We keep being asked for a pallet fork attachment for stand-on mini loaders, from landscapers and small farms. They move pallets all week, then take the forks off and fit bale spears. Plan on 2,000 a year, at about €450 each to make. It lives outdoors, in mud and rain.

Pallets weigh up to 900 kg, centred 500 mm ahead of the fork shanks, and each fork must take three times its share without a permanent bend. Small loaders lift little, so keep it under 160 kg. It has to pass a 1,300 mm gate. The operator looks over it, so stay under 900 mm high with the forks on the ground, but stop boxes sliding back up to 700 mm, over the middle 700 mm. Pallets are 1,000 mm deep: reach in at least 800 mm without poking out. Fork spacing must go from 550 mm overall or less to at least 1,000 mm, in steps of 100 mm a side or finer, by gloved hand, without tools and with no more than 70 N on any control. Any dealer's ISO 2328 class II A forks should fit.

The loader's plate is 578 to 584 mm wide and 222 mm high. Its top edge is bevelled 45 degrees and rounded R3 to R10. Two 25 mm locking pins drop down 356 mm apart, 30 mm behind the plate's front face, and a tilt cylinder's eye sits behind the middle. The main spear has a conical shank, 43 mm down to 32 mm over 120 mm, with a nut behind, and carries 300 kg centred 600 mm out. Two small spears have straight shanks just under 30 mm with a 9 mm cross hole, and carry 100 kg each at 400 mm. We can cut, punch, fold, roll, machine, weld, heat treat and coat steel here, and we have regular suppliers for castings, forgings, springs, plating and fasteners.

The designer's answer:

**What the loads come to**

With 900 kg on the pair, each fork carries 900 × 9.81 / 2 = 4.4 kN, 500 mm ahead of its shank.

- About the rails' front faces this is 4.4 kN × 530 mm = 2.3 kNm. Over roughly 390 mm between the upper and lower contacts, the fork pulls the top of the carriage forward with 6 kN and presses the bottom back with 6 kN.
- The loader plate holds the attachment over a height of about 220 mm. The load and the attachment's own weight pull its top forward with about 27 kN.
- For spears I take 300 kg at 600 mm on the main one and 100 kg at 400 mm on each small one.

**Carrying hook-on forks within 160 kg**

1. *Two rails, not one plate.* ISO 2328 class II A fixes the height over the rails at 407 mm, the lower edge at 76 mm above ground and the lip at 16 mm with a 20 degree flank. A single 20 mm plate, 1,130 × 407 mm, weighs 72 kg. Even if it replaced ribs and cross member too, the attachment would come to about 170 kg. Two 20 mm rails with beams behind them weigh 32 kg.

2. *Ribs where the loader can hold them.* Ribs straight behind the widest fork setting would be stiffest, but the loader plate is only 584 mm wide. Three 12 mm ribs stand at the centre and 267 mm each side, and the beams overhang. With a fork at 505 mm the overhang is 232 mm from the rib's face, so the moment is 6 kN × 232 mm = 1.4 kNm. The lower rail and its 50 × 20 mm flat beam together give about 19,000 mm³, so they see 73 MPa. The upper beam is a 50 × 40 × 4 mm tube.

3. *A heel on each rib.* The overhang raises the thrust on an outer rib to 6 × (1 + 1.5 × 238/267) = 14 kN. A heel reaches 14 mm down behind the lower beam, so the thrust does not hang on welds alone.

4. *Rails that lap on the beams.* The upper rail overlaps its beam by 39 mm and the lower one by 10 mm. The jig sets the 407 mm on the milled edges, and the laps absorb the bars' tolerances.

**Getting a fork on, and keeping it on**

5. *An opening in the lower rail.* The main spear sits at the centre, so a fork goes on beside it. A cutout 300 mm wide passes the 76 mm bottom hook while the fork's centre is 80 to 112 mm out. Sliding outward traps both hooks.

6. *Five notches a side, 185 to 505 mm out, 80 mm apart.* At 185 mm the bottom hook has 73 of its 76 mm behind the rail. One more notch inward, at 105 mm, would leave it wholly in the cutout.

7. *A sprung pin with a cam lever.* A loose drop pin is cheaper but gets lost in mud, and a plain pull knob needs a hand while the fork, at about 32 kg, is being pushed. A 16 mm pin enters the notch by 9 mm. Turning the 75 mm lever a quarter turn lifts it 12 mm, and the cam stands past centre, so it stays up. The spring gives about 36 N at the cam's peak.

**Forks that spring back**

8. *100 × 30 mm bar in 42CrMo4 at 36 HRC.* At three times its share a fork sees 13.2 kN × 515 mm = 6.8 kNm. Over 15,000 mm³ that is 455 MPa, and the 25 mm inside bend raises it to about 610 MPa. S355 would stay bent. The hardened steel yields near 950 MPa. A 25 mm bar would reach about 840 MPa, which is too close.

9. *915 mm blades*, tapering over the last 460 mm to a 10 mm tip. They stop short of a pallet's far side.

**A pocket for worn loader plates**

10. *A sharp vee on top.* A hood at 45 degrees lets the weight wedge the loader plate's top edge. Folding hood and plate from one sheet saves a weld, but the bend's radius would fill the vee, and an R3 edge would ride on the curve. I weld flat pieces. An R10 edge stops 14 mm below the point: 222 + 14 = 236 mm, in a pocket of 237 mm.

11. *A sloping ledge below*, falling 15 degrees to the back, so that the plate's foot meets a ramp. Its two slots leave the pins 28 mm clear front to back and 37 mm across, because a 578 mm plate can sit 4.5 mm off centre in the 587 mm pocket, and 28 mm across would allow only 1.5 mm. The strip behind each slot is 14.5 × 8 mm, or 280 mm³. Fork tips pressed on the ground with about 6 kN pull the foot forward with some 27 kN, 13.5 kN a pin. Held at both ends, a strip then sees 13.5 kN × 37 mm / 8 = 62 Nm, or about 220 MPa, and S355 yields at 355. Hood and ledge are relieved at the middle for the tilt cylinder's eye.

**Spears and loose boxes**

12. A 60 mm sleeve with a conical bore passes through the cross member and lies on the upper beam. Two 50 mm sleeves stand on the lower beam, each with an M8 cross bolt.

13. The backrest is a 50 × 6 mm hoop with six uprights, 138 mm apart and edge-on to the operator, for the view over the load. Two uprights, with 428 mm between them, would let narrower boxes through, onto the operator. The hoop's legs rise at 52 degrees, so that its flat top reaches the outermost uprights, which measure 700 mm over their outer edges.

**Making 2,000 a year**

- Rails: sawn S355 flat; lip, notches and cutout milled in one set-up.
- Beams and uprights: sawn from stock, with a vent in the closed tube.
- Ribs, cross member, end plates and coupler pieces: laser-cut S355 in 6, 8 and 12 mm, all flat. The €450 leaves little room for folding or for more sheet thicknesses.
- Hoop: flat bar, two bends, feet mitred.
- Sleeves: turned from heavy tube; the small ones tapped through both walls.
- Forks: bar bent hot, taper and tip milled.
- Hooks: drop forged in S355. At 4,000 of each a year dies make sense, and the weld bevels come free. Only seats, bore and cam face are machined.
- Lock pins: turned and zinc plated. Levers: cut and bent from sheet, then plated. Springs: coiled stainless wire.
- Bought: slotted pins, and M8 × 45 bolts with a nylon patch.

**Order of assembly**

1. Weld ledge, guides and hood to the mounting plate round a gauge, from outside only, so no bead stands in the pocket.
2. In the frame jig, join lower beam, lower rail and small sleeves, then ribs, upper beam and upper rail.
3. Seat the cross member's notches on the ribs' tabs. Add main sleeve, end plates, uprights and hoop, then the coupler.
4. Chase the small sleeves' threads, blast, mask the bores and threads, and powder coat. Screw in the bolts.
5. Weld the hooks to the preheated forks on a gauge, harden each fork as one piece, and paint.
6. Fit spring, greased pin, lever and slotted pin. Hang each fork at the cutout, slide it out and try every notch.

**Check against the brief**

- 900 kg at 500 mm: met by calculation. I estimate a local peak near 180 MPa at the outer rib's foot, where S355 yields at 355; to be tested.
- Three times a fork's share: about 610 against 950 MPa; proof load to be tested.
- Mass under 160 kg: met, about 142 kg before weld metal and coating.
- Width and height: met, 1,146 mm for a 1,300 mm gate and 805 mm of the 900 allowed.
- Load stop: met above the upper rail for boxes wider than 138 - 10 = 128 mm. The uprights close the middle 700 mm up to the hoop, at 799 mm. Below the upper rail it is missed: beside the mounting plate, 615 mm wide, a gap of (1,130 - 615) / 2 = 257 mm runs out to the end plate, and 42 mm of it lies in the middle 700 mm. A bar between the beams, just outside each small sleeve, must close it. Narrower boxes can still pass between the uprights and could land on the operator. The manual tells him to strap them down, but that doesn't stop a loose one: the buyer must name the smallest box, and below 128 mm the backrest needs closer uprights or mesh.
- Reach: met, 915 mm, between the 800 asked and the pallet's 1,000.
- Spacing: met, 470 to 1,110 mm overall in 80 mm steps, against 550 to 1,000 mm in steps of 100. The lever's end stands 75 - 45 = 30 mm past the hook for a gloved finger, to be tried with gloves on.
- 70 N: met by calculation on the lever, which needs about 10 N at its end; mud and rust are to be tested. Pushing the fork itself takes more: hanging free, it presses on the rails with about 720 N in all, so at a friction of 0.15 it needs about 110 N. If that counts as a control, the limit is missed. The buyer must say whether 110 N on the fork will do; if not, each fork needs a built-in hand lever that pushes it along the upper rail. At 3 to 1 that takes 110 / 3 = 37 N, and stays within 70 N up to a friction of 3 × 70 / 720 = 0.29, to be tested in mud.
- ISO 2328 class II A: the rails are to the standard, 406 to 407 mm over both, and our own forks have 1.5 to 3 mm of play. Dealers' forks are to be tested, because our own bottom hook clears the top of the cutout by only about 0.5 mm as it goes in. If theirs catch, the cutout must be deeper than its 24 mm.
- Loader plate: met on paper with 3 mm to spare in width and about 1 mm in height; try it on a loader before release. For the tilt cylinder's eye, hood and ledge have reliefs of 90 × 12 mm; the buyer must give its size to show that they clear it.
- Locking pins: met by calculation, and to be tested. A pin left up can let the attachment fall, and a 578 mm plate can sit 4.5 mm off centre, so the slots are 28 + 2 × 4.5 = 37 mm wide and leave about 1.5 mm beside each pin even then. How hard a loader can press the fork tips down, and so load the strips behind the slots, has to be measured.
- Spears: the bores match the shanks, 43 to 32 mm over 120 mm and 30 mm, and M8 passes the 9 mm holes. Strength is to be tested. The small sleeves' welds are the weak spot, at an estimated 88 MPa and twice that on a bump.
- Outdoor use: coated, with drains behind the upper rail; to be tested.
- €450: not costed. Flat laser parts, stock bar, few thicknesses and near-shape forgings serve it.

**Open points**

The model that follows doesn't have this yet:

- Levers to slide the forks, if wanted: the buyer's answer holds up the release and the forging dies.
- Bars beside the small sleeves, and closer uprights or mesh if the smallest box calls for them.

design.py (build123d, millimetres) builds the pieces and their assembly, and ends with product, the parts list, where each made piece names the folder of its shop programs. Its other words: bodies: what moves as one, the first standing still; joins: how the copies of a body hold; joints: a tree, each at 0 in the pose drawn; after: joints that move first; holds_by: the pair that keeps a setting, or hand, or load; lifts_off: kept on by its weight, or free to be pulled out; stops: copies that meet at the end of a range; followers: pushed along until they touch; springs: their two ends; order: each copy with the way it comes from, and how far; show: about six seconds of the product at work; stands: false if it is held, hung or bolted down; mounted: what a wall, door or bench holds; part_of: the larger machine; carries: the load of its use; yearly: how many are made in a year; spec: the ratings, loads, sizes and flows of such a product; aside: pushed off its place meanwhile.

FILE: design.py
"""Pallet fork attachment for a mini skid steer: a welded carriage with spear sleeves and two sliding, locking forks."""
from math import cos, hypot, radians, sin, tan

from build123d import *


# Carriage, to ISO 2328 class II A. The rails' front faces are y = 0.
SPAN = 1130  # between the end plates
RAIL_BOTTOM = 76
RAIL_TOP = RAIL_BOTTOM + 407  # +0/-1, set by the welding jig's stops on both lands; the rails only lap on the beams
RAIL_T, UPPER_RAIL_H, LOWER_RAIL_H = 20, 69, 39
LIP_LAND, LIP_ANGLE = 16, 20  # ISO 2328 lip: its width at the edge, and the flank that widens from there
LIP_H = (RAIL_T - LIP_LAND) / tan(radians(LIP_ANGLE))
NOTCH_W, NOTCH_DEPTH, NOTCH_FIRST, NOTCH_PITCH, NOTCHES = 19, 10, 185, 80, 5
# On each side, evenly spaced from where a locked fork's heel can't swing into the cutout to the widest setting
NOTCH_X = [NOTCH_FIRST + k * NOTCH_PITCH for k in range(NOTCHES)]
CUTOUT_W, CUTOUT_H = 300, 24

# Beams behind the rails: box tube above, flat bar below
BEAM_W, LOWER_Z, UPPER_Z = 50, 125, 413  # their depth, the lower beam's top, the underside of upper beam and cross member
UPPER_BEAM_H, UPPER_BEAM_WALL, UPPER_BEAM_R, LOWER_BEAM_H, LOWER_BEAM_R = 40, 4, 6, 20, 2
VENT_D, DRAIN_D, DRAIN_X = 6, 12, 500  # a vent under the tube, drains for the trough behind the upper rail
BEAM_BACK = RAIL_T + BEAM_W

# Plates
THICK, THIN = 8, 6
END_DEPTH, END_H, END_Z, END_BEVEL_W, END_BEVEL_H, END_R = 114, 480, 70, 18, 50, 2
END_Y = 1  # set back from the rails' faces so that a shank passes
CROSS_H = 120
RIB_T, RIB_PITCH = 12, 267
RIB_X = (-RIB_PITCH, 0, RIB_PITCH)
RIB_HEEL_W, RIB_HEEL_H = 6, 14  # each rib reaches down behind the lower beam
RIB_TAB_H, RIB_TAB_PLAY = 10, 1  # a tab on each rib enters a notch of the cross member, which so seats only one way up

# Backrest
HOOP_W, HOOP_T, HOOP_TOP, HOOP_ANGLE, HOOP_R = 50, 6, 805, 52, 20
HOOP_TOE = 1  # what the mitre leaves of each square end
HOOP_RISE = HOOP_TOP - END_Z - END_H
UPRIGHT_W, UPRIGHT_T, UPRIGHT_PITCH, UPRIGHTS = 25, 10, 138, 6
# Evenly spaced, 700 over the outer edges; an even number, so that none meets the main sleeve
UPRIGHT_X = [(k - (UPRIGHTS - 1) / 2) * UPRIGHT_PITCH for k in range(UPRIGHTS)]
UPRIGHT_L = HOOP_TOP - HOOP_T - UPPER_Z - UPPER_BEAM_H
BACKREST_Y = BEAM_BACK - UPRIGHT_W / 2

# Mini skid steer coupler (common industry interface): it takes a loader plate 578 to 584 x 222 with pins 356 apart,
# whose top edge is bevelled 45 degrees and rounded R3 to R10. Heights run up the leaning plate from its foot.
LEAN, MOUNT_Z, POCKET_W, GUIDE_DEPTH, GUIDE_R = 8, 152, 587, 60, 20
HOOD_W, HOOD_T, HOOD_ANGLE = 40, 12, 45  # the loader plate's top edge wedges into the vee under the hood
LEDGE_W, LEDGE_Z, LEDGE_FALL = 60, 20, 15  # the ledge falls away to the back, a ramp for the loader plate's foot
POCKET_H = 237  # from the ledge's top to the point of the vee
WELD_LAND = 8  # plate and hood stand out past each guide, for welds outside the pocket
HOOD_Z = LEDGE_Z + THICK + POCKET_H
MOUNT_W, MOUNT_H = POCKET_W + 2 * (THIN + WELD_LAND), HOOD_Z + round(HOOD_T / sin(radians(HOOD_ANGLE)))
# The loader's locking pins find 28 clear front to back, and 37 across, for a narrow loader plate that sits off centre
PIN_SLOT_W, PIN_SLOT_L, PIN_SLOT_R, PIN_SLOT_Y, PIN_CENTRES = 37, 31, 12, 30, 356
RELIEF_W, RELIEF_DEPTH, RELIEF_R = 90, 12, 6  # clears the tilt cylinder's eye and the joint support
MOUNT_Y = BEAM_BACK + THIN + MOUNT_H * sin(radians(LEAN))  # the plate's top edge lies against the cross member

# Spear sleeves
MAIN_D, MAIN_MOUTH, MAIN_PROUD = 60, 43, 10
MAIN_L, MAIN_THROAT, MAIN_PLAY = 120, 32, 0.5  # length, small end of the cone, play in the cross member
SLEEVE_D, SLEEVE_BORE, SLEEVE_L, SLEEVE_X, SLEEVE_Y = 50, 30, 70, 323, 2
SLEEVE_CHAMFER = 1
SLEEVE_Z = LOWER_Z + SLEEVE_D / 2
BOLT_D, BOLT_AF, BOLT_HEAD, BOLT_PROUD = 8, 13, 5.3, 15  # it stands backed off while the sleeve is empty
BOLT_L = 45  # screwed home, it passes a spear's cross hole and enters the far wall's thread

# Forks
FORK_W, FORK_T, FORK_EDGE_R, BLADE_L, SHANK_H = 100, 30, 3, 915, 542
HEEL_R = 25  # inside the bend
TAPER_L, TAPER_ANGLE, TIP_W, TIP_L, TIP_R = 460, 2.5, 58, 70, 250
TIP_STOCK = 3  # milled off the bar's end
FORK_L = FORK_T + BLADE_L
FORK_X = NOTCH_X[-1]  # each fork stands locked in its outermost notch
SHANK_PLAY, HOOK_PLAY = 0.5, 1.5  # the hooks are welded on a gauge, 408.5 +0.5/-0 between seats, so the play is 1.5 to 3

# Hooks, to ISO 2328 class II, measured from the seat and from the shank's back
TOP_HOOK_W, BOTTOM_HOOK_W, HOOK_DEPTH, HOOK_SLOPE, HOOK_R, HOOK_DRAFT = 90, 76, 42, 30, 5, 6
TOP_HOOK_H, TOP_HOOK_TAIL, BOTTOM_HOOK_H, BOTTOM_HOOK_TAIL = 45, 37, 32, 18
JAW_H, THROAT_R = 13, 2
RAMP_X, RAMP_ANGLE = 35, 6  # both ends of the top hook's seat are eased, to ride over the notches
WELD_BEVEL, BEVEL_ANGLE = 12, 45  # forged beside the weld face, and filled with weld
HOOK_STOCK = 4  # forged on the top hook, and milled off to a flat for the cam
THROAT_W = SHANK_PLAY + LIP_LAND + HOOK_PLAY

# Locks
LOCK_Y, NOSE_D, NOSE_L, NOSE_CHAMFER, STEM_D, STEM_CHAMFER = 12, 16, 22, 1.5, 10, 0.5
LOCK_REACH, LOCK_STROKE, LOCK_PLAY, BORE_DEPTH = 9, 12, 0.5, 40
SPRING_D, SPRING_WIRE, SPRING_COILS, SPRING_FREE = 14, 1.2, 6, 38
SPRING_SEAT = NOSE_L - LOCK_REACH
SPRING_L = BORE_DEPTH - SPRING_SEAT
PIVOT_D, PIVOT_BORE, PIVOT_L, PIVOT_PLAY, PIVOT_H = 4, 2.4, 18, 0.2, 12
LEVER_T, LEVER_W, LEVER_L, LEVER_SOLE, LEVER_END_H, LEVER_BEND_R, CAM_R = 2, 16, 75, 36, 10, 2, 2
CAM_L = PIVOT_H + LOCK_STROKE
CAM_PEAK = hypot(CAM_L - CAM_R, PIVOT_H - CAM_R) + CAM_R - PIVOT_H  # the pin's lift as the cam passes centre
LEVER_BACK = (STEM_D + PIVOT_PLAY) / 2 + LEVER_T
PIVOT_Z = RAIL_TOP + TOP_HOOK_H + PIVOT_H
PIN_L = LOCK_REACH + TOP_HOOK_H + PIVOT_H  # tip to pivot

RATED_KG, LOAD_CENTRE = 900, 500  # for the pair of forks
BALE_KG, BALE_CENTRE = 300, 600  # on a spear in the main sleeve
SPIKE_KG, SPIKE_CENTRE = 100, 400  # the bale's share on a short spear in a stabiliser sleeve

STANDING = (Align.CENTER, Align.MIN)
CORNER = (Align.MIN, Align.MIN)


def rail_bar(height):
    """Flat bar along x, its lip upward at z = 0."""
    with BuildPart() as bar:
        with BuildSketch(Plane.YZ):
            Polygon((0, 0), (0, -height), (RAIL_T, -height), (RAIL_T, -LIP_H), (LIP_LAND, 0), align=None)
        extrude(amount=SPAN / 2, both=True)
    return bar.part


def make_upper_rail():
    with BuildPart() as rail:
        add(rail_bar(UPPER_RAIL_H))
        with BuildSketch(Plane.XZ):
            with Locations(*[(side * x, 0) for side in (-1, 1) for x in NOTCH_X]):
                Rectangle(NOTCH_W, 2 * NOTCH_DEPTH)
            Circle(MAIN_D / 2)
        extrude(amount=-RAIL_T, mode=Mode.SUBTRACT)
    return rail.part


def make_lower_rail():
    with BuildPart() as rail:
        add(rail_bar(LOWER_RAIL_H))
        with BuildSketch(Plane.XZ):
            Rectangle(CUTOUT_W, 2 * CUTOUT_H)
        extrude(amount=-RAIL_T, mode=Mode.SUBTRACT)
    return rail.part


def make_upper_beam():
    with BuildPart() as beam:
        with BuildSketch(Plane.YZ):
            RectangleRounded(BEAM_W, UPPER_BEAM_H, UPPER_BEAM_R)
            offset(amount=-UPPER_BEAM_WALL, mode=Mode.SUBTRACT)
        extrude(amount=SPAN / 2, both=True)
        with Locations((DRAIN_X, 0, -UPPER_BEAM_H / 2)):
            Hole(VENT_D / 2, UPPER_BEAM_WALL)
    return beam.part


def make_lower_beam():
    with BuildPart() as beam:
        with BuildSketch(Plane.YZ):
            RectangleRounded(BEAM_W, LOWER_BEAM_H, LOWER_BEAM_R)
        extrude(amount=SPAN / 2, both=True)
    return beam.part


def make_cross_member():
    with BuildPart() as plate:
        with BuildSketch():
            Rectangle(SPAN, CROSS_H, align=STANDING)
            with Locations((0, RAIL_TOP - UPPER_Z + MAIN_PLAY / 2)):
                Circle((MAIN_D + MAIN_PLAY) / 2, mode=Mode.SUBTRACT)
            with Locations((-DRAIN_X, UPPER_BEAM_H), (DRAIN_X, UPPER_BEAM_H)):
                Circle(DRAIN_D / 2, mode=Mode.SUBTRACT)
            with Locations(*[(x, 0) for x in RIB_X]):
                Rectangle(RIB_T + RIB_TAB_PLAY, RIB_TAB_H, align=STANDING, mode=Mode.SUBTRACT)
        extrude(amount=THIN)
    return plate.part


def make_end_plate():
    with BuildPart() as plate:
        with BuildSketch() as outline:
            Polygon((0, 0), (END_DEPTH, 0), (END_DEPTH, END_H), (END_BEVEL_W, END_H), (0, END_H - END_BEVEL_H), align=None)
            fillet(outline.vertices(), END_R)
        extrude(amount=THICK)
    return plate.part


def make_rib():
    """It stands between the beams, and its heel takes the lower beam's thrust; the mounting plate lies on its leaning back edge."""
    top, tab_y = UPPER_Z - LOWER_Z, MOUNT_Y - (UPPER_Z + RIB_TAB_H - MOUNT_Z) * tan(radians(LEAN))
    with BuildPart() as rib:
        with BuildSketch():
            Polygon((RAIL_T, 0), (BEAM_BACK, 0), (BEAM_BACK, -RIB_HEEL_H), (BEAM_BACK + RIB_HEEL_W, -RIB_HEEL_H),
                    (MOUNT_Y, MOUNT_Z - LOWER_Z), (tab_y, top + RIB_TAB_H), (BEAM_BACK, top + RIB_TAB_H),
                    (BEAM_BACK, top), (RAIL_T, top), align=None)
        extrude(amount=RIB_T)
    return rib.part


def make_side_guide():
    """It stands on the mounting plate's back; the hood lies on its sloping top edge."""
    knee = HOOD_Z - GUIDE_DEPTH / tan(radians(HOOD_ANGLE))
    with BuildPart() as guide:
        with BuildSketch() as outline:
            Polygon((0, 0), (GUIDE_DEPTH, 0), (GUIDE_DEPTH, knee), (0, HOOD_Z), align=None)
            fillet(outline.vertices().group_by(Axis.Y)[1], GUIDE_R)
        extrude(amount=THIN)
    return guide.part


def make_mounting_plate():
    with BuildPart() as plate:
        with BuildSketch():
            Rectangle(MOUNT_W, MOUNT_H, align=STANDING)
        extrude(amount=THICK)
    return plate.part


def coupler_strip(length, width):
    """A strip across the coupler, relieved at the middle of its back edge."""
    with BuildSketch() as strip:
        Rectangle(length, width, align=STANDING)
        with Locations((0, width)):
            RectangleRounded(RELIEF_W, 2 * RELIEF_DEPTH, RELIEF_R, mode=Mode.SUBTRACT)
    return strip.sketch


def make_coupler_hood():
    with BuildPart() as hood:
        extrude(coupler_strip(MOUNT_W, HOOD_W), amount=HOOD_T)
    return hood.part


def make_coupler_ledge():
    with BuildPart() as ledge:
        with BuildSketch():
            add(coupler_strip(POCKET_W, LEDGE_W))
            with Locations((-PIN_CENTRES / 2, PIN_SLOT_Y), (PIN_CENTRES / 2, PIN_SLOT_Y)):
                RectangleRounded(PIN_SLOT_W, PIN_SLOT_L, PIN_SLOT_R, mode=Mode.SUBTRACT)
        extrude(amount=THICK)
    return ledge.part


def hoop_line():
    """Corners of the hoop's centre line; each leg's underside meets an end plate's inner top edge at z = 0."""
    slope = radians(HOOP_ANGLE)
    foot_z, top_z = (HOOP_TOE - HOOP_T / 2) * cos(slope), HOOP_RISE - HOOP_T / 2
    foot_x, top_x = ((SPAN + HOOP_T / sin(slope)) / 2 - z / tan(slope) for z in (foot_z, top_z))
    return [(-foot_x, 0, foot_z), (-top_x, 0, top_z), (top_x, 0, top_z), (foot_x, 0, foot_z)]


def make_hoop():
    """Its feet are mitred to stand flat on the end plates."""
    with BuildPart() as hoop:
        with BuildLine():
            path = FilletPolyline(*hoop_line(), radius=HOOP_R)
        with BuildSketch(Plane(path @ 0, x_dir=(0, 1, 0), z_dir=path % 0)):
            Rectangle(HOOP_W, HOOP_T)
        sweep()
        split(bisect_by=Plane.XY)
    return hoop.part


def make_upright():
    with BuildPart() as bar:
        with BuildSketch():
            Rectangle(UPRIGHT_T, UPRIGHT_W)
        extrude(amount=UPRIGHT_L)
    return bar.part


def sleeve(outside, mouth, throat, length):
    """A bush along z, its mouth at z = 0."""
    with BuildPart() as bush:
        with BuildSketch(Plane.XZ) as wall:
            Polygon((mouth / 2, 0), (throat / 2, -length), (outside / 2, -length), (outside / 2, 0), align=None)
            chamfer(wall.vertices(), SLEEVE_CHAMFER)
        revolve(axis=Axis.Z)
    return bush.part


def make_main_sleeve():
    return sleeve(MAIN_D, MAIN_MOUTH, MAIN_THROAT, MAIN_L)


def make_stabiliser_sleeve():
    """One thread runs through both walls, so either wall may be welded uppermost."""
    with BuildPart() as bush:
        add(sleeve(SLEEVE_D, SLEEVE_BORE, SLEEVE_BORE, SLEEVE_L))
        with BuildSketch(Plane.XZ), Locations((0, -SLEEVE_L / 2)):
            Circle(BOLT_D / 2)  # M8
        extrude(amount=SLEEVE_D / 2, both=True, mode=Mode.SUBTRACT)
    return bush.part


def make_retaining_bolt():
    with BuildPart() as bolt:
        with BuildSketch():
            RegularPolygon(BOLT_AF / 2, 6, major_radius=False)
        extrude(amount=BOLT_HEAD)
        with BuildSketch():
            Circle(BOLT_D / 2)
        extrude(amount=-BOLT_L)
    return bolt.part


def fork_line():
    """Corners of the bar's centre line, from the shank's top to the untrimmed tip."""
    middle, rise = FORK_T / 2, (TAPER_L + TIP_STOCK) * tan(radians(TAPER_ANGLE))
    return [(0, -middle, SHANK_H), (0, -middle, middle), (0, TAPER_L - FORK_L, middle), (0, -FORK_L - TIP_STOCK, middle + rise)]


def make_fork():
    """One flat bar, bent at the heel. Its end is bent up and faced level, which tapers the blade from below; the tip is trimmed."""
    with BuildPart() as fork:
        with BuildLine():
            path = FilletPolyline(*fork_line(), radius=HEEL_R + FORK_T / 2)
        with BuildSketch(Plane(path @ 0)):
            RectangleRounded(FORK_W, FORK_T, FORK_EDGE_R)
        sweep()
        with BuildSketch(Plane((0, -FORK_L, FORK_T))):
            Rectangle(2 * FORK_W, 2 * (TAPER_L + FORK_T))
        extrude(amount=FORK_T, mode=Mode.SUBTRACT)
        with BuildSketch(Plane((0, -FORK_L, 0))):
            with BuildLine():
                RadiusArc((FORK_W / 2, TIP_L), (TIP_W / 2, 0), TIP_R)
                Line((TIP_W / 2, 0), (0, 0))
                Polyline((FORK_W / 2, TIP_L), (FORK_W / 2, -TIP_L), (0, -TIP_L))
                mirror(about=Plane.YZ)
            make_face()
        extrude(amount=FORK_T, mode=Mode.SUBTRACT)
    return fork.part


def hook_half(outline, width, depth, side_angle):
    """What one die forms of a hook, from the parting at y = 0."""
    with BuildPart() as half:
        with BuildSketch(Plane.YZ):
            Polygon(*outline, align=None)
        extrude(amount=width, both=True)
        with BuildSketch():
            Trapezoid(width, depth, 90 - side_angle, align=STANDING)
        extrude(amount=width, both=True, mode=Mode.INTERSECT)
    return half.part


def hook_forging(width, height, tail, end_angle):
    """A hook before milling: its weld face at y = 0, its body above z = 0 and its jaw below. The dies part behind the bevels."""
    draft, slope, depth = tan(radians(HOOK_DRAFT)), tan(radians(HOOK_SLOPE)), HOOK_DEPTH - WELD_BEVEL
    knee = (tail + depth * slope - height) / (slope - draft)
    back = hook_half([(0, -JAW_H), (depth, depth * draft - JAW_H), (depth, tail), (knee, height - knee * draft), (0, height)],
                     width, depth, HOOK_DRAFT)
    front = hook_half([(0, -JAW_H), (WELD_BEVEL, WELD_BEVEL * draft - JAW_H),
                       (WELD_BEVEL, height - WELD_BEVEL * tan(radians(end_angle))), (0, height)], width, WELD_BEVEL, BEVEL_ANGLE)
    with BuildPart() as forging, Locations((0, WELD_BEVEL, 0)):
        add(back.fillet(HOOK_R, back.edges().filter_by_position(Axis.Y, 1, depth + 1)))
        add(front.fillet(HOOK_R, front.edges().filter_by_position(Axis.Y, 1, WELD_BEVEL - 1)), rotation=(0, 0, 180))
    return forging.part


def top_hook_forging():
    return hook_forging(TOP_HOOK_W, TOP_HOOK_H + HOOK_STOCK, TOP_HOOK_TAIL, HOOK_DRAFT)


def bottom_hook_forging():
    return hook_forging(BOTTOM_HOOK_W, BOTTOM_HOOK_H, BOTTOM_HOOK_TAIL, BEVEL_ANGLE)


def throat():
    """The room that a hook leaves for a rail's lip, under its seat."""
    deep = 2 * JAW_H
    with BuildPart() as room:
        with BuildSketch(Plane.YZ) as outline:
            Polygon((0, 0), (0, -deep), (THROAT_W + deep * tan(radians(LIP_ANGLE)), -deep), (THROAT_W, 0), align=None)
            fillet(outline.vertices().group_by(Axis.Y)[-1].sort_by(Axis.X)[-1], THROAT_R)
        extrude(amount=TOP_HOOK_W / 2, both=True)
    return room.part


def make_top_hook():
    with BuildPart() as body:
        add(top_hook_forging())
        with Locations(Location(), *[Location((side * RAMP_X, 0, 0), (0, -side * RAMP_ANGLE, 0)) for side in (-1, 1)]):
            add(throat(), mode=Mode.SUBTRACT)
        split(bisect_by=Plane.XY.offset(TOP_HOOK_H), keep=Keep.BOTTOM)
        with Locations((0, LOCK_Y, 0)):
            Hole((NOSE_D + LOCK_PLAY) / 2, BORE_DEPTH)
            Hole((STEM_D + LOCK_PLAY) / 2)
    return body.part


def make_bottom_hook():
    with BuildPart() as body:
        add(bottom_hook_forging())
        add(throat(), mode=Mode.SUBTRACT)
    return body.part


def make_lock_pin():
    """The pivot is the origin. The lever's back lies on the flat top, and swings over its rounded side."""
    with BuildPart() as pin:
        with BuildSketch(Plane.XZ) as half:
            with Locations((0, -PIN_L)):
                Rectangle(NOSE_D / 2, NOSE_L, align=CORNER)
                Rectangle(STEM_D / 2, PIN_L + STEM_D / 2, align=CORNER)
            chamfer(half.vertices().group_by(Axis.Y)[0].sort_by(Axis.X)[-1], NOSE_CHAMFER)
            chamfer(half.vertices().group_by(Axis.Y)[-1].sort_by(Axis.X)[-1], STEM_CHAMFER)
        revolve(axis=Axis.Z)
        with BuildSketch(Plane.XZ):
            Rectangle(STEM_D, STEM_D, align=(Align.MAX, Align.MIN))
            Circle(STEM_D / 2, mode=Mode.SUBTRACT)
            Circle(PIVOT_D / 2)
        extrude(amount=STEM_D, both=True, mode=Mode.SUBTRACT)
    return pin.part


def lever_cheek(top):
    """The lever from the side, about its pivot: the cam toward -x; the handle lies on the hook, undercut for a fingertip."""
    with BuildSketch() as cheek:
        Polygon((-CAM_L, -PIVOT_H), (LEVER_SOLE, -PIVOT_H), (LEVER_L, LEVER_BACK - LEVER_END_H), (LEVER_L, top), (-CAM_L, top), align=None)
        fillet(cheek.vertices().sort_by(Axis.Y)[:3], CAM_R)
    return cheek.sketch


def make_cam_lever():
    """A channel over the pin's top. Raised, it stands on the cam's flat end, past centre, with its back against the stem."""
    with BuildPart() as lever:
        with BuildSketch(Plane.YZ), Locations((0, LEVER_BACK)):
            RectangleRounded(LEVER_W, LEVER_L, LEVER_BEND_R + LEVER_T, align=(Align.CENTER, Align.MAX))
            offset(amount=-LEVER_T, mode=Mode.SUBTRACT)
        extrude(amount=LEVER_L, both=True)
        with BuildSketch(Plane.XZ):
            add(lever_cheek(LEVER_BACK))
            Circle((PIVOT_D + PIVOT_PLAY) / 2, mode=Mode.SUBTRACT)
        extrude(amount=LEVER_W, both=True, mode=Mode.INTERSECT)
    return lever.part


def tube(outside, inside, length):
    with BuildPart() as body:
        with BuildSketch():
            Circle(outside / 2)
            Circle(inside / 2, mode=Mode.SUBTRACT)
        extrude(amount=length)
    return body.part


def make_lock_spring():
    return tube(SPRING_D, SPRING_D - 2 * SPRING_WIRE, SPRING_L)


def make_roll_pin():
    return tube(PIVOT_D, PIVOT_BORE, PIVOT_L)


PIN_Y = LOCK_Y - SHANK_PLAY

FORKS = (-FORK_X, FORK_X)

if __name__ == "__main__":
    on_edge = Plane.YZ.location
    coupler = Location((0, MOUNT_Y, MOUNT_Z), (LEAN, 0, 0))
    assembly = Compound(children=[
        Location((0, 0, RAIL_TOP)) * make_upper_rail(),  # Upper rail-1
        Location((0, 0, RAIL_BOTTOM), (0, 180, 0)) * make_lower_rail(),  # Lower rail-1
        Location((0, RAIL_T + BEAM_W / 2, UPPER_Z + UPPER_BEAM_H / 2)) * make_upper_beam(),  # Upper beam-1
        Location((0, RAIL_T + BEAM_W / 2, LOWER_Z - LOWER_BEAM_H / 2)) * make_lower_beam(),  # Lower beam-1
        Location((0, BEAM_BACK + THIN, UPPER_Z), (90, 0, 0)) * make_cross_member(),  # Cross member-1
        *[Location((x, END_Y, END_Z)) * on_edge * make_end_plate() for x in (-SPAN / 2 - THICK, SPAN / 2)],  # End plate
        *[Location((x - RIB_T / 2, 0, LOWER_Z)) * on_edge * make_rib() for x in RIB_X],  # Rib
        coupler * Location((0, THICK, 0), (90, 0, 0)) * make_mounting_plate(),  # Mounting plate-1
        coupler * Location((0, THICK, HOOD_Z), (HOOD_ANGLE - 90, 0, 0)) * make_coupler_hood(),  # Coupler hood-1
        coupler * Location((0, THICK, LEDGE_Z), (-LEDGE_FALL, 0, 0)) * make_coupler_ledge(),  # Coupler ledge-1
        *[coupler * Location((x, THICK, 0)) * on_edge * make_side_guide() for x in (-POCKET_W / 2 - THIN, POCKET_W / 2)],  # Side guide
        Location((0, BACKREST_Y, END_Z + END_H)) * make_hoop(),  # Hoop-1
        *[Location((x, BACKREST_Y, UPPER_Z + UPPER_BEAM_H)) * make_upright() for x in UPRIGHT_X],  # Upright
        Location((0, -MAIN_PROUD, RAIL_TOP), (90, 0, 0)) * make_main_sleeve(),  # Main sleeve-1
        *[Location((x, SLEEVE_Y, SLEEVE_Z), (90, 0, 0)) * make_stabiliser_sleeve() for x in (-SLEEVE_X, SLEEVE_X)],  # Stabiliser sleeve
        *[Location((x, SLEEVE_Y + SLEEVE_L / 2, SLEEVE_Z + SLEEVE_D / 2 + BOLT_PROUD)) * make_retaining_bolt()
          for x in (-SLEEVE_X, SLEEVE_X)],  # Retaining bolt
        *[Location((x, -SHANK_PLAY, 0)) * make_fork() for x in FORKS],  # Fork
        *[Location((x, -SHANK_PLAY, RAIL_TOP)) * make_top_hook() for x in FORKS],  # Top hook
        *[Location((x, -SHANK_PLAY, RAIL_BOTTOM - HOOK_PLAY), (0, 180, 0)) * make_bottom_hook() for x in FORKS],  # Bottom hook
        *[Location((x, PIN_Y, PIVOT_Z), (0, 0, turn)) * make_lock_pin() for x, turn in zip(FORKS, (0, 180))],  # Lock pin
        *[Location((x, PIN_Y, RAIL_TOP + SPRING_SEAT)) * make_lock_spring() for x in FORKS],  # Lock spring
        *[Location((x, PIN_Y, PIVOT_Z), (0, 0, turn)) * make_cam_lever() for x, turn in zip(FORKS, (0, 180))],  # Cam lever
        *[Location((x, PIN_Y + PIVOT_L / 2, PIVOT_Z), (90, 0, 0)) * make_roll_pin() for x in FORKS],  # Roll pin
    ])

UP, DOWN, FRONT, BACK, LEFT, RIGHT = [0, 0, 1], [0, 0, -1], [0, -1, 0], [0, 1, 0], [-1, 0, 0], [1, 0, 0]
SIDES = [(1, "left", -1), (2, "right", 1)]
SLIDE_OUT = (SPAN - TOP_HOOK_W) / 2 - FORK_X  # the top hook meets the end plate
SLIDE_IN = FORK_X - (FORK_W + MAIN_D) / 2  # the shank meets the main sleeve, over the cutout
HANG_X, LIFT_OFF = 95, 13  # where a fork goes on, and the lift that takes its top hook over the lip
FORK_PAINT = "#303030 paint"
FORK_PIECES = ["Fork", "Top hook", "Bottom hook", "Lock spring"]
FRAME_PIECES = ["Upper rail", "Lower rail", "Upper beam", "Lower beam", "Cross member", "End plate", "Rib", "Mounting plate",
                "Coupler hood", "Coupler ledge", "Side guide", "Hoop", "Upright", "Main sleeve", "Stabiliser sleeve"]
RAILS_AND_BEAMS = ["Upper rail-1", "Upper beam-1", "Lower rail-1", "Lower beam-1"]
WELDS = {  # MIG, 6 mm fillets unless noted; the beads are not drawn
    "Lower beam-1": ["Lower rail-1"],  # stitched above and below, and unbroken for 100 each side of the outer ribs
    "Upper beam-1": ["Upper rail-1", "Cross member-1"],  # 4 mm, stitched
    "Main sleeve-1": ["Upper rail-1", "Cross member-1"],
    # The coupler is welded round a gauge, from outside only: no bead stands in the pocket
    "Coupler hood-1": ["Mounting plate-1"],  # its square edge leaves a 45 degree groove on top, filled to the hood's thickness
    "Coupler ledge-1": ["Mounting plate-1"],  # from below
    **{f"Side guide-{n}": ["Mounting plate-1", "Coupler hood-1", "Coupler ledge-1"] for n in (1, 2)},
    "Mounting plate-1": ["Cross member-1"],  # along its top edge
    **{f"Rib-{n}": ["Upper beam-1", "Lower beam-1", "Cross member-1", "Mounting plate-1"] for n in (1, 2, 3)},  # stitched to the plate
    **{f"End plate-{n}": [*RAILS_AND_BEAMS, "Cross member-1", "Hoop-1"] for n in (1, 2)},  # not across the lips
    **{f"Upright-{n}": ["Upper beam-1", "Cross member-1", "Hoop-1"] for n in range(1, UPRIGHTS + 1)},
    **{f"Stabiliser sleeve-{n}": ["Lower beam-1"] for n in (1, 2)},  # both flares filled right across the bar, throat 7; then chase the thread
    # Bevels filled flush, throat 12: down both sides of each hook, and across the bottom hook's lower end
    **{f"Fork-{n}": [f"Top hook-{n}", f"Bottom hook-{n}"] for n in (1, 2)},
}


def made(names, material, finish):
    return {name: {"folder": name.lower().replace(" ", "_"), "material": material, "finish": finish} for name in names}


def put(way, travel, *copies):
    return {"put": list(copies), "from": way, "travel": travel}


def fork_group(n, side):
    """After welding, hardening and painting, spring and pin go up into the bore, and the roll pin joins the lever to the stem."""
    return {"group": f"{side} fork", "steps": [
        {"put": [f"Fork-{n}"]},
        put(BACK, 60, f"Top hook-{n}", f"Bottom hook-{n}"),
        put(DOWN, 80, f"Lock spring-{n}"),
        put(DOWN, 100, f"Lock pin-{n}"),
        put(UP, 40, f"Cam lever-{n}"),
        put(BACK, 50, f"Roll pin-{n}")]}


def both(joint, value, seconds):
    return {"move": {f"{side} {joint}": value for _, side, _ in SIDES}, "seconds": seconds}


product = {
    "name": "Pallet fork attachment",
    "yearly": 2000,
    "part_of": "mini skid steer loader",
    "stands": False,  # at work it hangs on the loader; parked, it stands on its blades
    "mounted": ["Mounting plate-1"],  # the loader bears only in the vee under the hood, at the plate's foot and on the ledge
    "pieces": {
        **made(FRAME_PIECES, "structural steel S355", "black paint"),  # powder coat
        **made(["Fork"], "alloy steel 42CrMo4", FORK_PAINT),
        **made(["Top hook", "Bottom hook"], "structural steel S355", FORK_PAINT),
        **made(["Lock pin"], "alloy steel 42CrMo4", "zinc steel"),
        **made(["Cam lever"], "structural steel S355", "blackened steel"),  # zinc plate, passivated black
        **made(["Lock spring"], "stainless steel 304", "stainless steel"),
        "Roll pin": {"bought": f"ISO 8752 slotted pin {PIVOT_D} x {PIVOT_L}",  # 4.4 across as sold; drawn as fitted and unslotted
                     "material": "stainless steel 420", "finish": "stainless steel", "grams": 1},
        "Retaining bolt": {"bought": f"hexagon bolt M{BOLT_D} x {BOLT_L} to ISO 4017, nylon locking patch to DIN 267-28",
                           "material": "bolt steel 23MnB4", "finish": "zinc steel", "grams": 20,
                           "threads": [{"male": True, "d": BOLT_D, "pitch": 1.25, "from": [0, 0, 0], "to": [0, 0, -BOLT_L]}]},
    },
    "bodies": {
        "frame": ["Upper rail-1"],
        **{f"{side} fork": [f"{piece}-{n}" for piece in FORK_PIECES] for n, side, _ in SIDES},
        **{f"{side} pin": [f"Lock pin-{n}", f"Roll pin-{n}"] for n, side, _ in SIDES},
        **{f"{side} lever": [f"Cam lever-{n}"] for n, side, _ in SIDES},
    },
    "joins": [[a, b, "weld"] for a, others in WELDS.items() for b in others]
    + [[f"Roll pin-{n}", f"Lock pin-{n}", "press"] for n in (1, 2)],
    "joints": [joint for n, side, sign in SIDES for joint in (
        {"name": f"{side} slide", "type": "slide", "on": "frame", "moves": f"{side} fork", "at": [sign * FORK_X, PIN_Y, RAIL_TOP],
         "axis": [-sign, 0, 0], "range": [-SLIDE_OUT, SLIDE_IN], "after": {f"{side} lever": 90},
         "holds_by": [f"Lock pin-{n}", "Upper rail-1"],
         "lifts_off": True},  # only at the cutout; everywhere else the bottom hook traps the fork
        {"name": f"{side} lock", "type": "slide", "on": f"{side} fork", "moves": f"{side} pin",
         "at": [sign * FORK_X, PIN_Y, RAIL_TOP + SPRING_SEAT], "axis": UP,
         "range": [0, CAM_PEAK]},  # as the cam works it; pulled up by hand it goes 2 to 3 more, until the spring closes
        {"name": f"{side} lever", "type": "hinge", "on": f"{side} pin", "moves": f"{side} lever",
         "at": [sign * FORK_X, PIN_Y, PIVOT_Z], "axis": [0, sign, 0], "range": [0, 90],
         "holds_by": [f"Cam lever-{n}", f"Top hook-{n}"]})],
    "followers": [{"joint": f"{side} lock", "between": [f"Cam lever-{n}", f"Top hook-{n}"], "toward": -1} for n, side, _ in SIDES],
    "stops": [stop for n, side, _ in SIDES for stop in (
        {"joint": f"{side} slide", "at": -SLIDE_OUT, "between": [f"Top hook-{n}", f"End plate-{n}"]},
        {"joint": f"{side} slide", "at": SLIDE_IN, "between": [f"Fork-{n}", "Main sleeve-1"]},
        {"joint": f"{side} lever", "at": 0, "between": [f"Cam lever-{n}", f"Lock pin-{n}"]},
        {"joint": f"{side} lever", "at": 90, "between": [f"Cam lever-{n}", f"Lock pin-{n}"]})],
    "springs": [{"copy": f"Lock spring-{n}", "from": [f"{side} pin", [sign * FORK_X, PIN_Y, RAIL_TOP + SPRING_SEAT]],
                 "to": [f"{side} fork", [sign * FORK_X, PIN_Y, RAIL_TOP + BORE_DEPTH]]} for n, side, sign in SIDES],
    "order": [
        {"group": "coupler", "steps": [
            {"put": ["Mounting plate-1"]},
            put(BACK, 80, "Coupler ledge-1"),
            put(LEFT, 50, "Side guide-1"),
            put(RIGHT, 50, "Side guide-2"),
            put(BACK, 120, "Coupler hood-1")]},
        {"group": "frame", "steps": [
            {"put": ["Lower beam-1"]},
            put(FRONT, 50, "Lower rail-1"),
            put(UP, 50, "Stabiliser sleeve-1", "Stabiliser sleeve-2"),
            put(UP, 80, "Rib-1", "Rib-2", "Rib-3"),
            put(UP, 50, "Upper beam-1"),
            put(FRONT, 50, "Upper rail-1"),
            put(BACK, 80, "Cross member-1"),
            put(FRONT, 150, "Main sleeve-1"),
            put(LEFT, 50, "End plate-1"),
            put(RIGHT, 50, "End plate-2"),
            put(UP, 120, *[f"Upright-{n}" for n in range(1, UPRIGHTS + 1)]),
            put(UP, 300, "Hoop-1"),
            put(BACK, 100, "@coupler"),
            put(UP, 40, "Retaining bolt-1", "Retaining bolt-2")]},
        *[fork_group(n, side) for n, side, _ in SIDES],
        {"put": ["@left fork"]},
        put(RIGHT, 150, "@right fork"),
        # The fitter hangs each fork on at the cutout and slides it outward with its lever up.
        {"put": ["@frame"], "path": [[0, 0, -LIFT_OFF], [0, 150, 0]], "aside": {
            f"{piece}-{n}": [sign * (HANG_X - FORK_X), 0, 0 if piece in FORK_PIECES else LOCK_STROKE]
            for n, _, sign in SIDES for piece in [*FORK_PIECES, "Lock pin", "Roll pin", "Cam lever"]}},
    ],
    "show": [both("lever", 90, 0.7), both("slide", 3 * NOTCH_PITCH, 1.6), both("lever", 0, 0.7),
             both("lever", 90, 0.7), both("slide", 0, 1.6), both("lever", 0, 0.7)],
    "carries": [{"on": ["Fork-1", "Fork-2"], "newtons": round(RATED_KG * 9.81)}],
    "spec": {
        "size": [SPAN + 2 * THICK, None, HOOP_TOP],
        "grams": 142400,
        "loads": [{"on": f"Fork-{n}", "newtons": round(RATED_KG * 9.81 / 2), "way": DOWN,
                   "at": [sign * FORK_X, -FORK_T - LOAD_CENTRE, FORK_T]} for n, _, sign in SIDES]
        + [{"on": "Main sleeve-1", "newtons": round(BALE_KG * 9.81), "way": DOWN, "at": [0, -MAIN_PROUD - BALE_CENTRE, RAIL_TOP]}]
        + [{"on": f"Stabiliser sleeve-{n}", "newtons": round(SPIKE_KG * 9.81), "way": DOWN,
            "at": [sign * SLEEVE_X, SLEEVE_Y - SPIKE_CENTRE, SLEEVE_Z]} for n, _, sign in SIDES],
        "work": [{"drive": f"{side} lever", "by": "finger", "out": f"{side} lock", "travel": LOCK_STROKE} for _, side, _ in SIDES],
    },
}
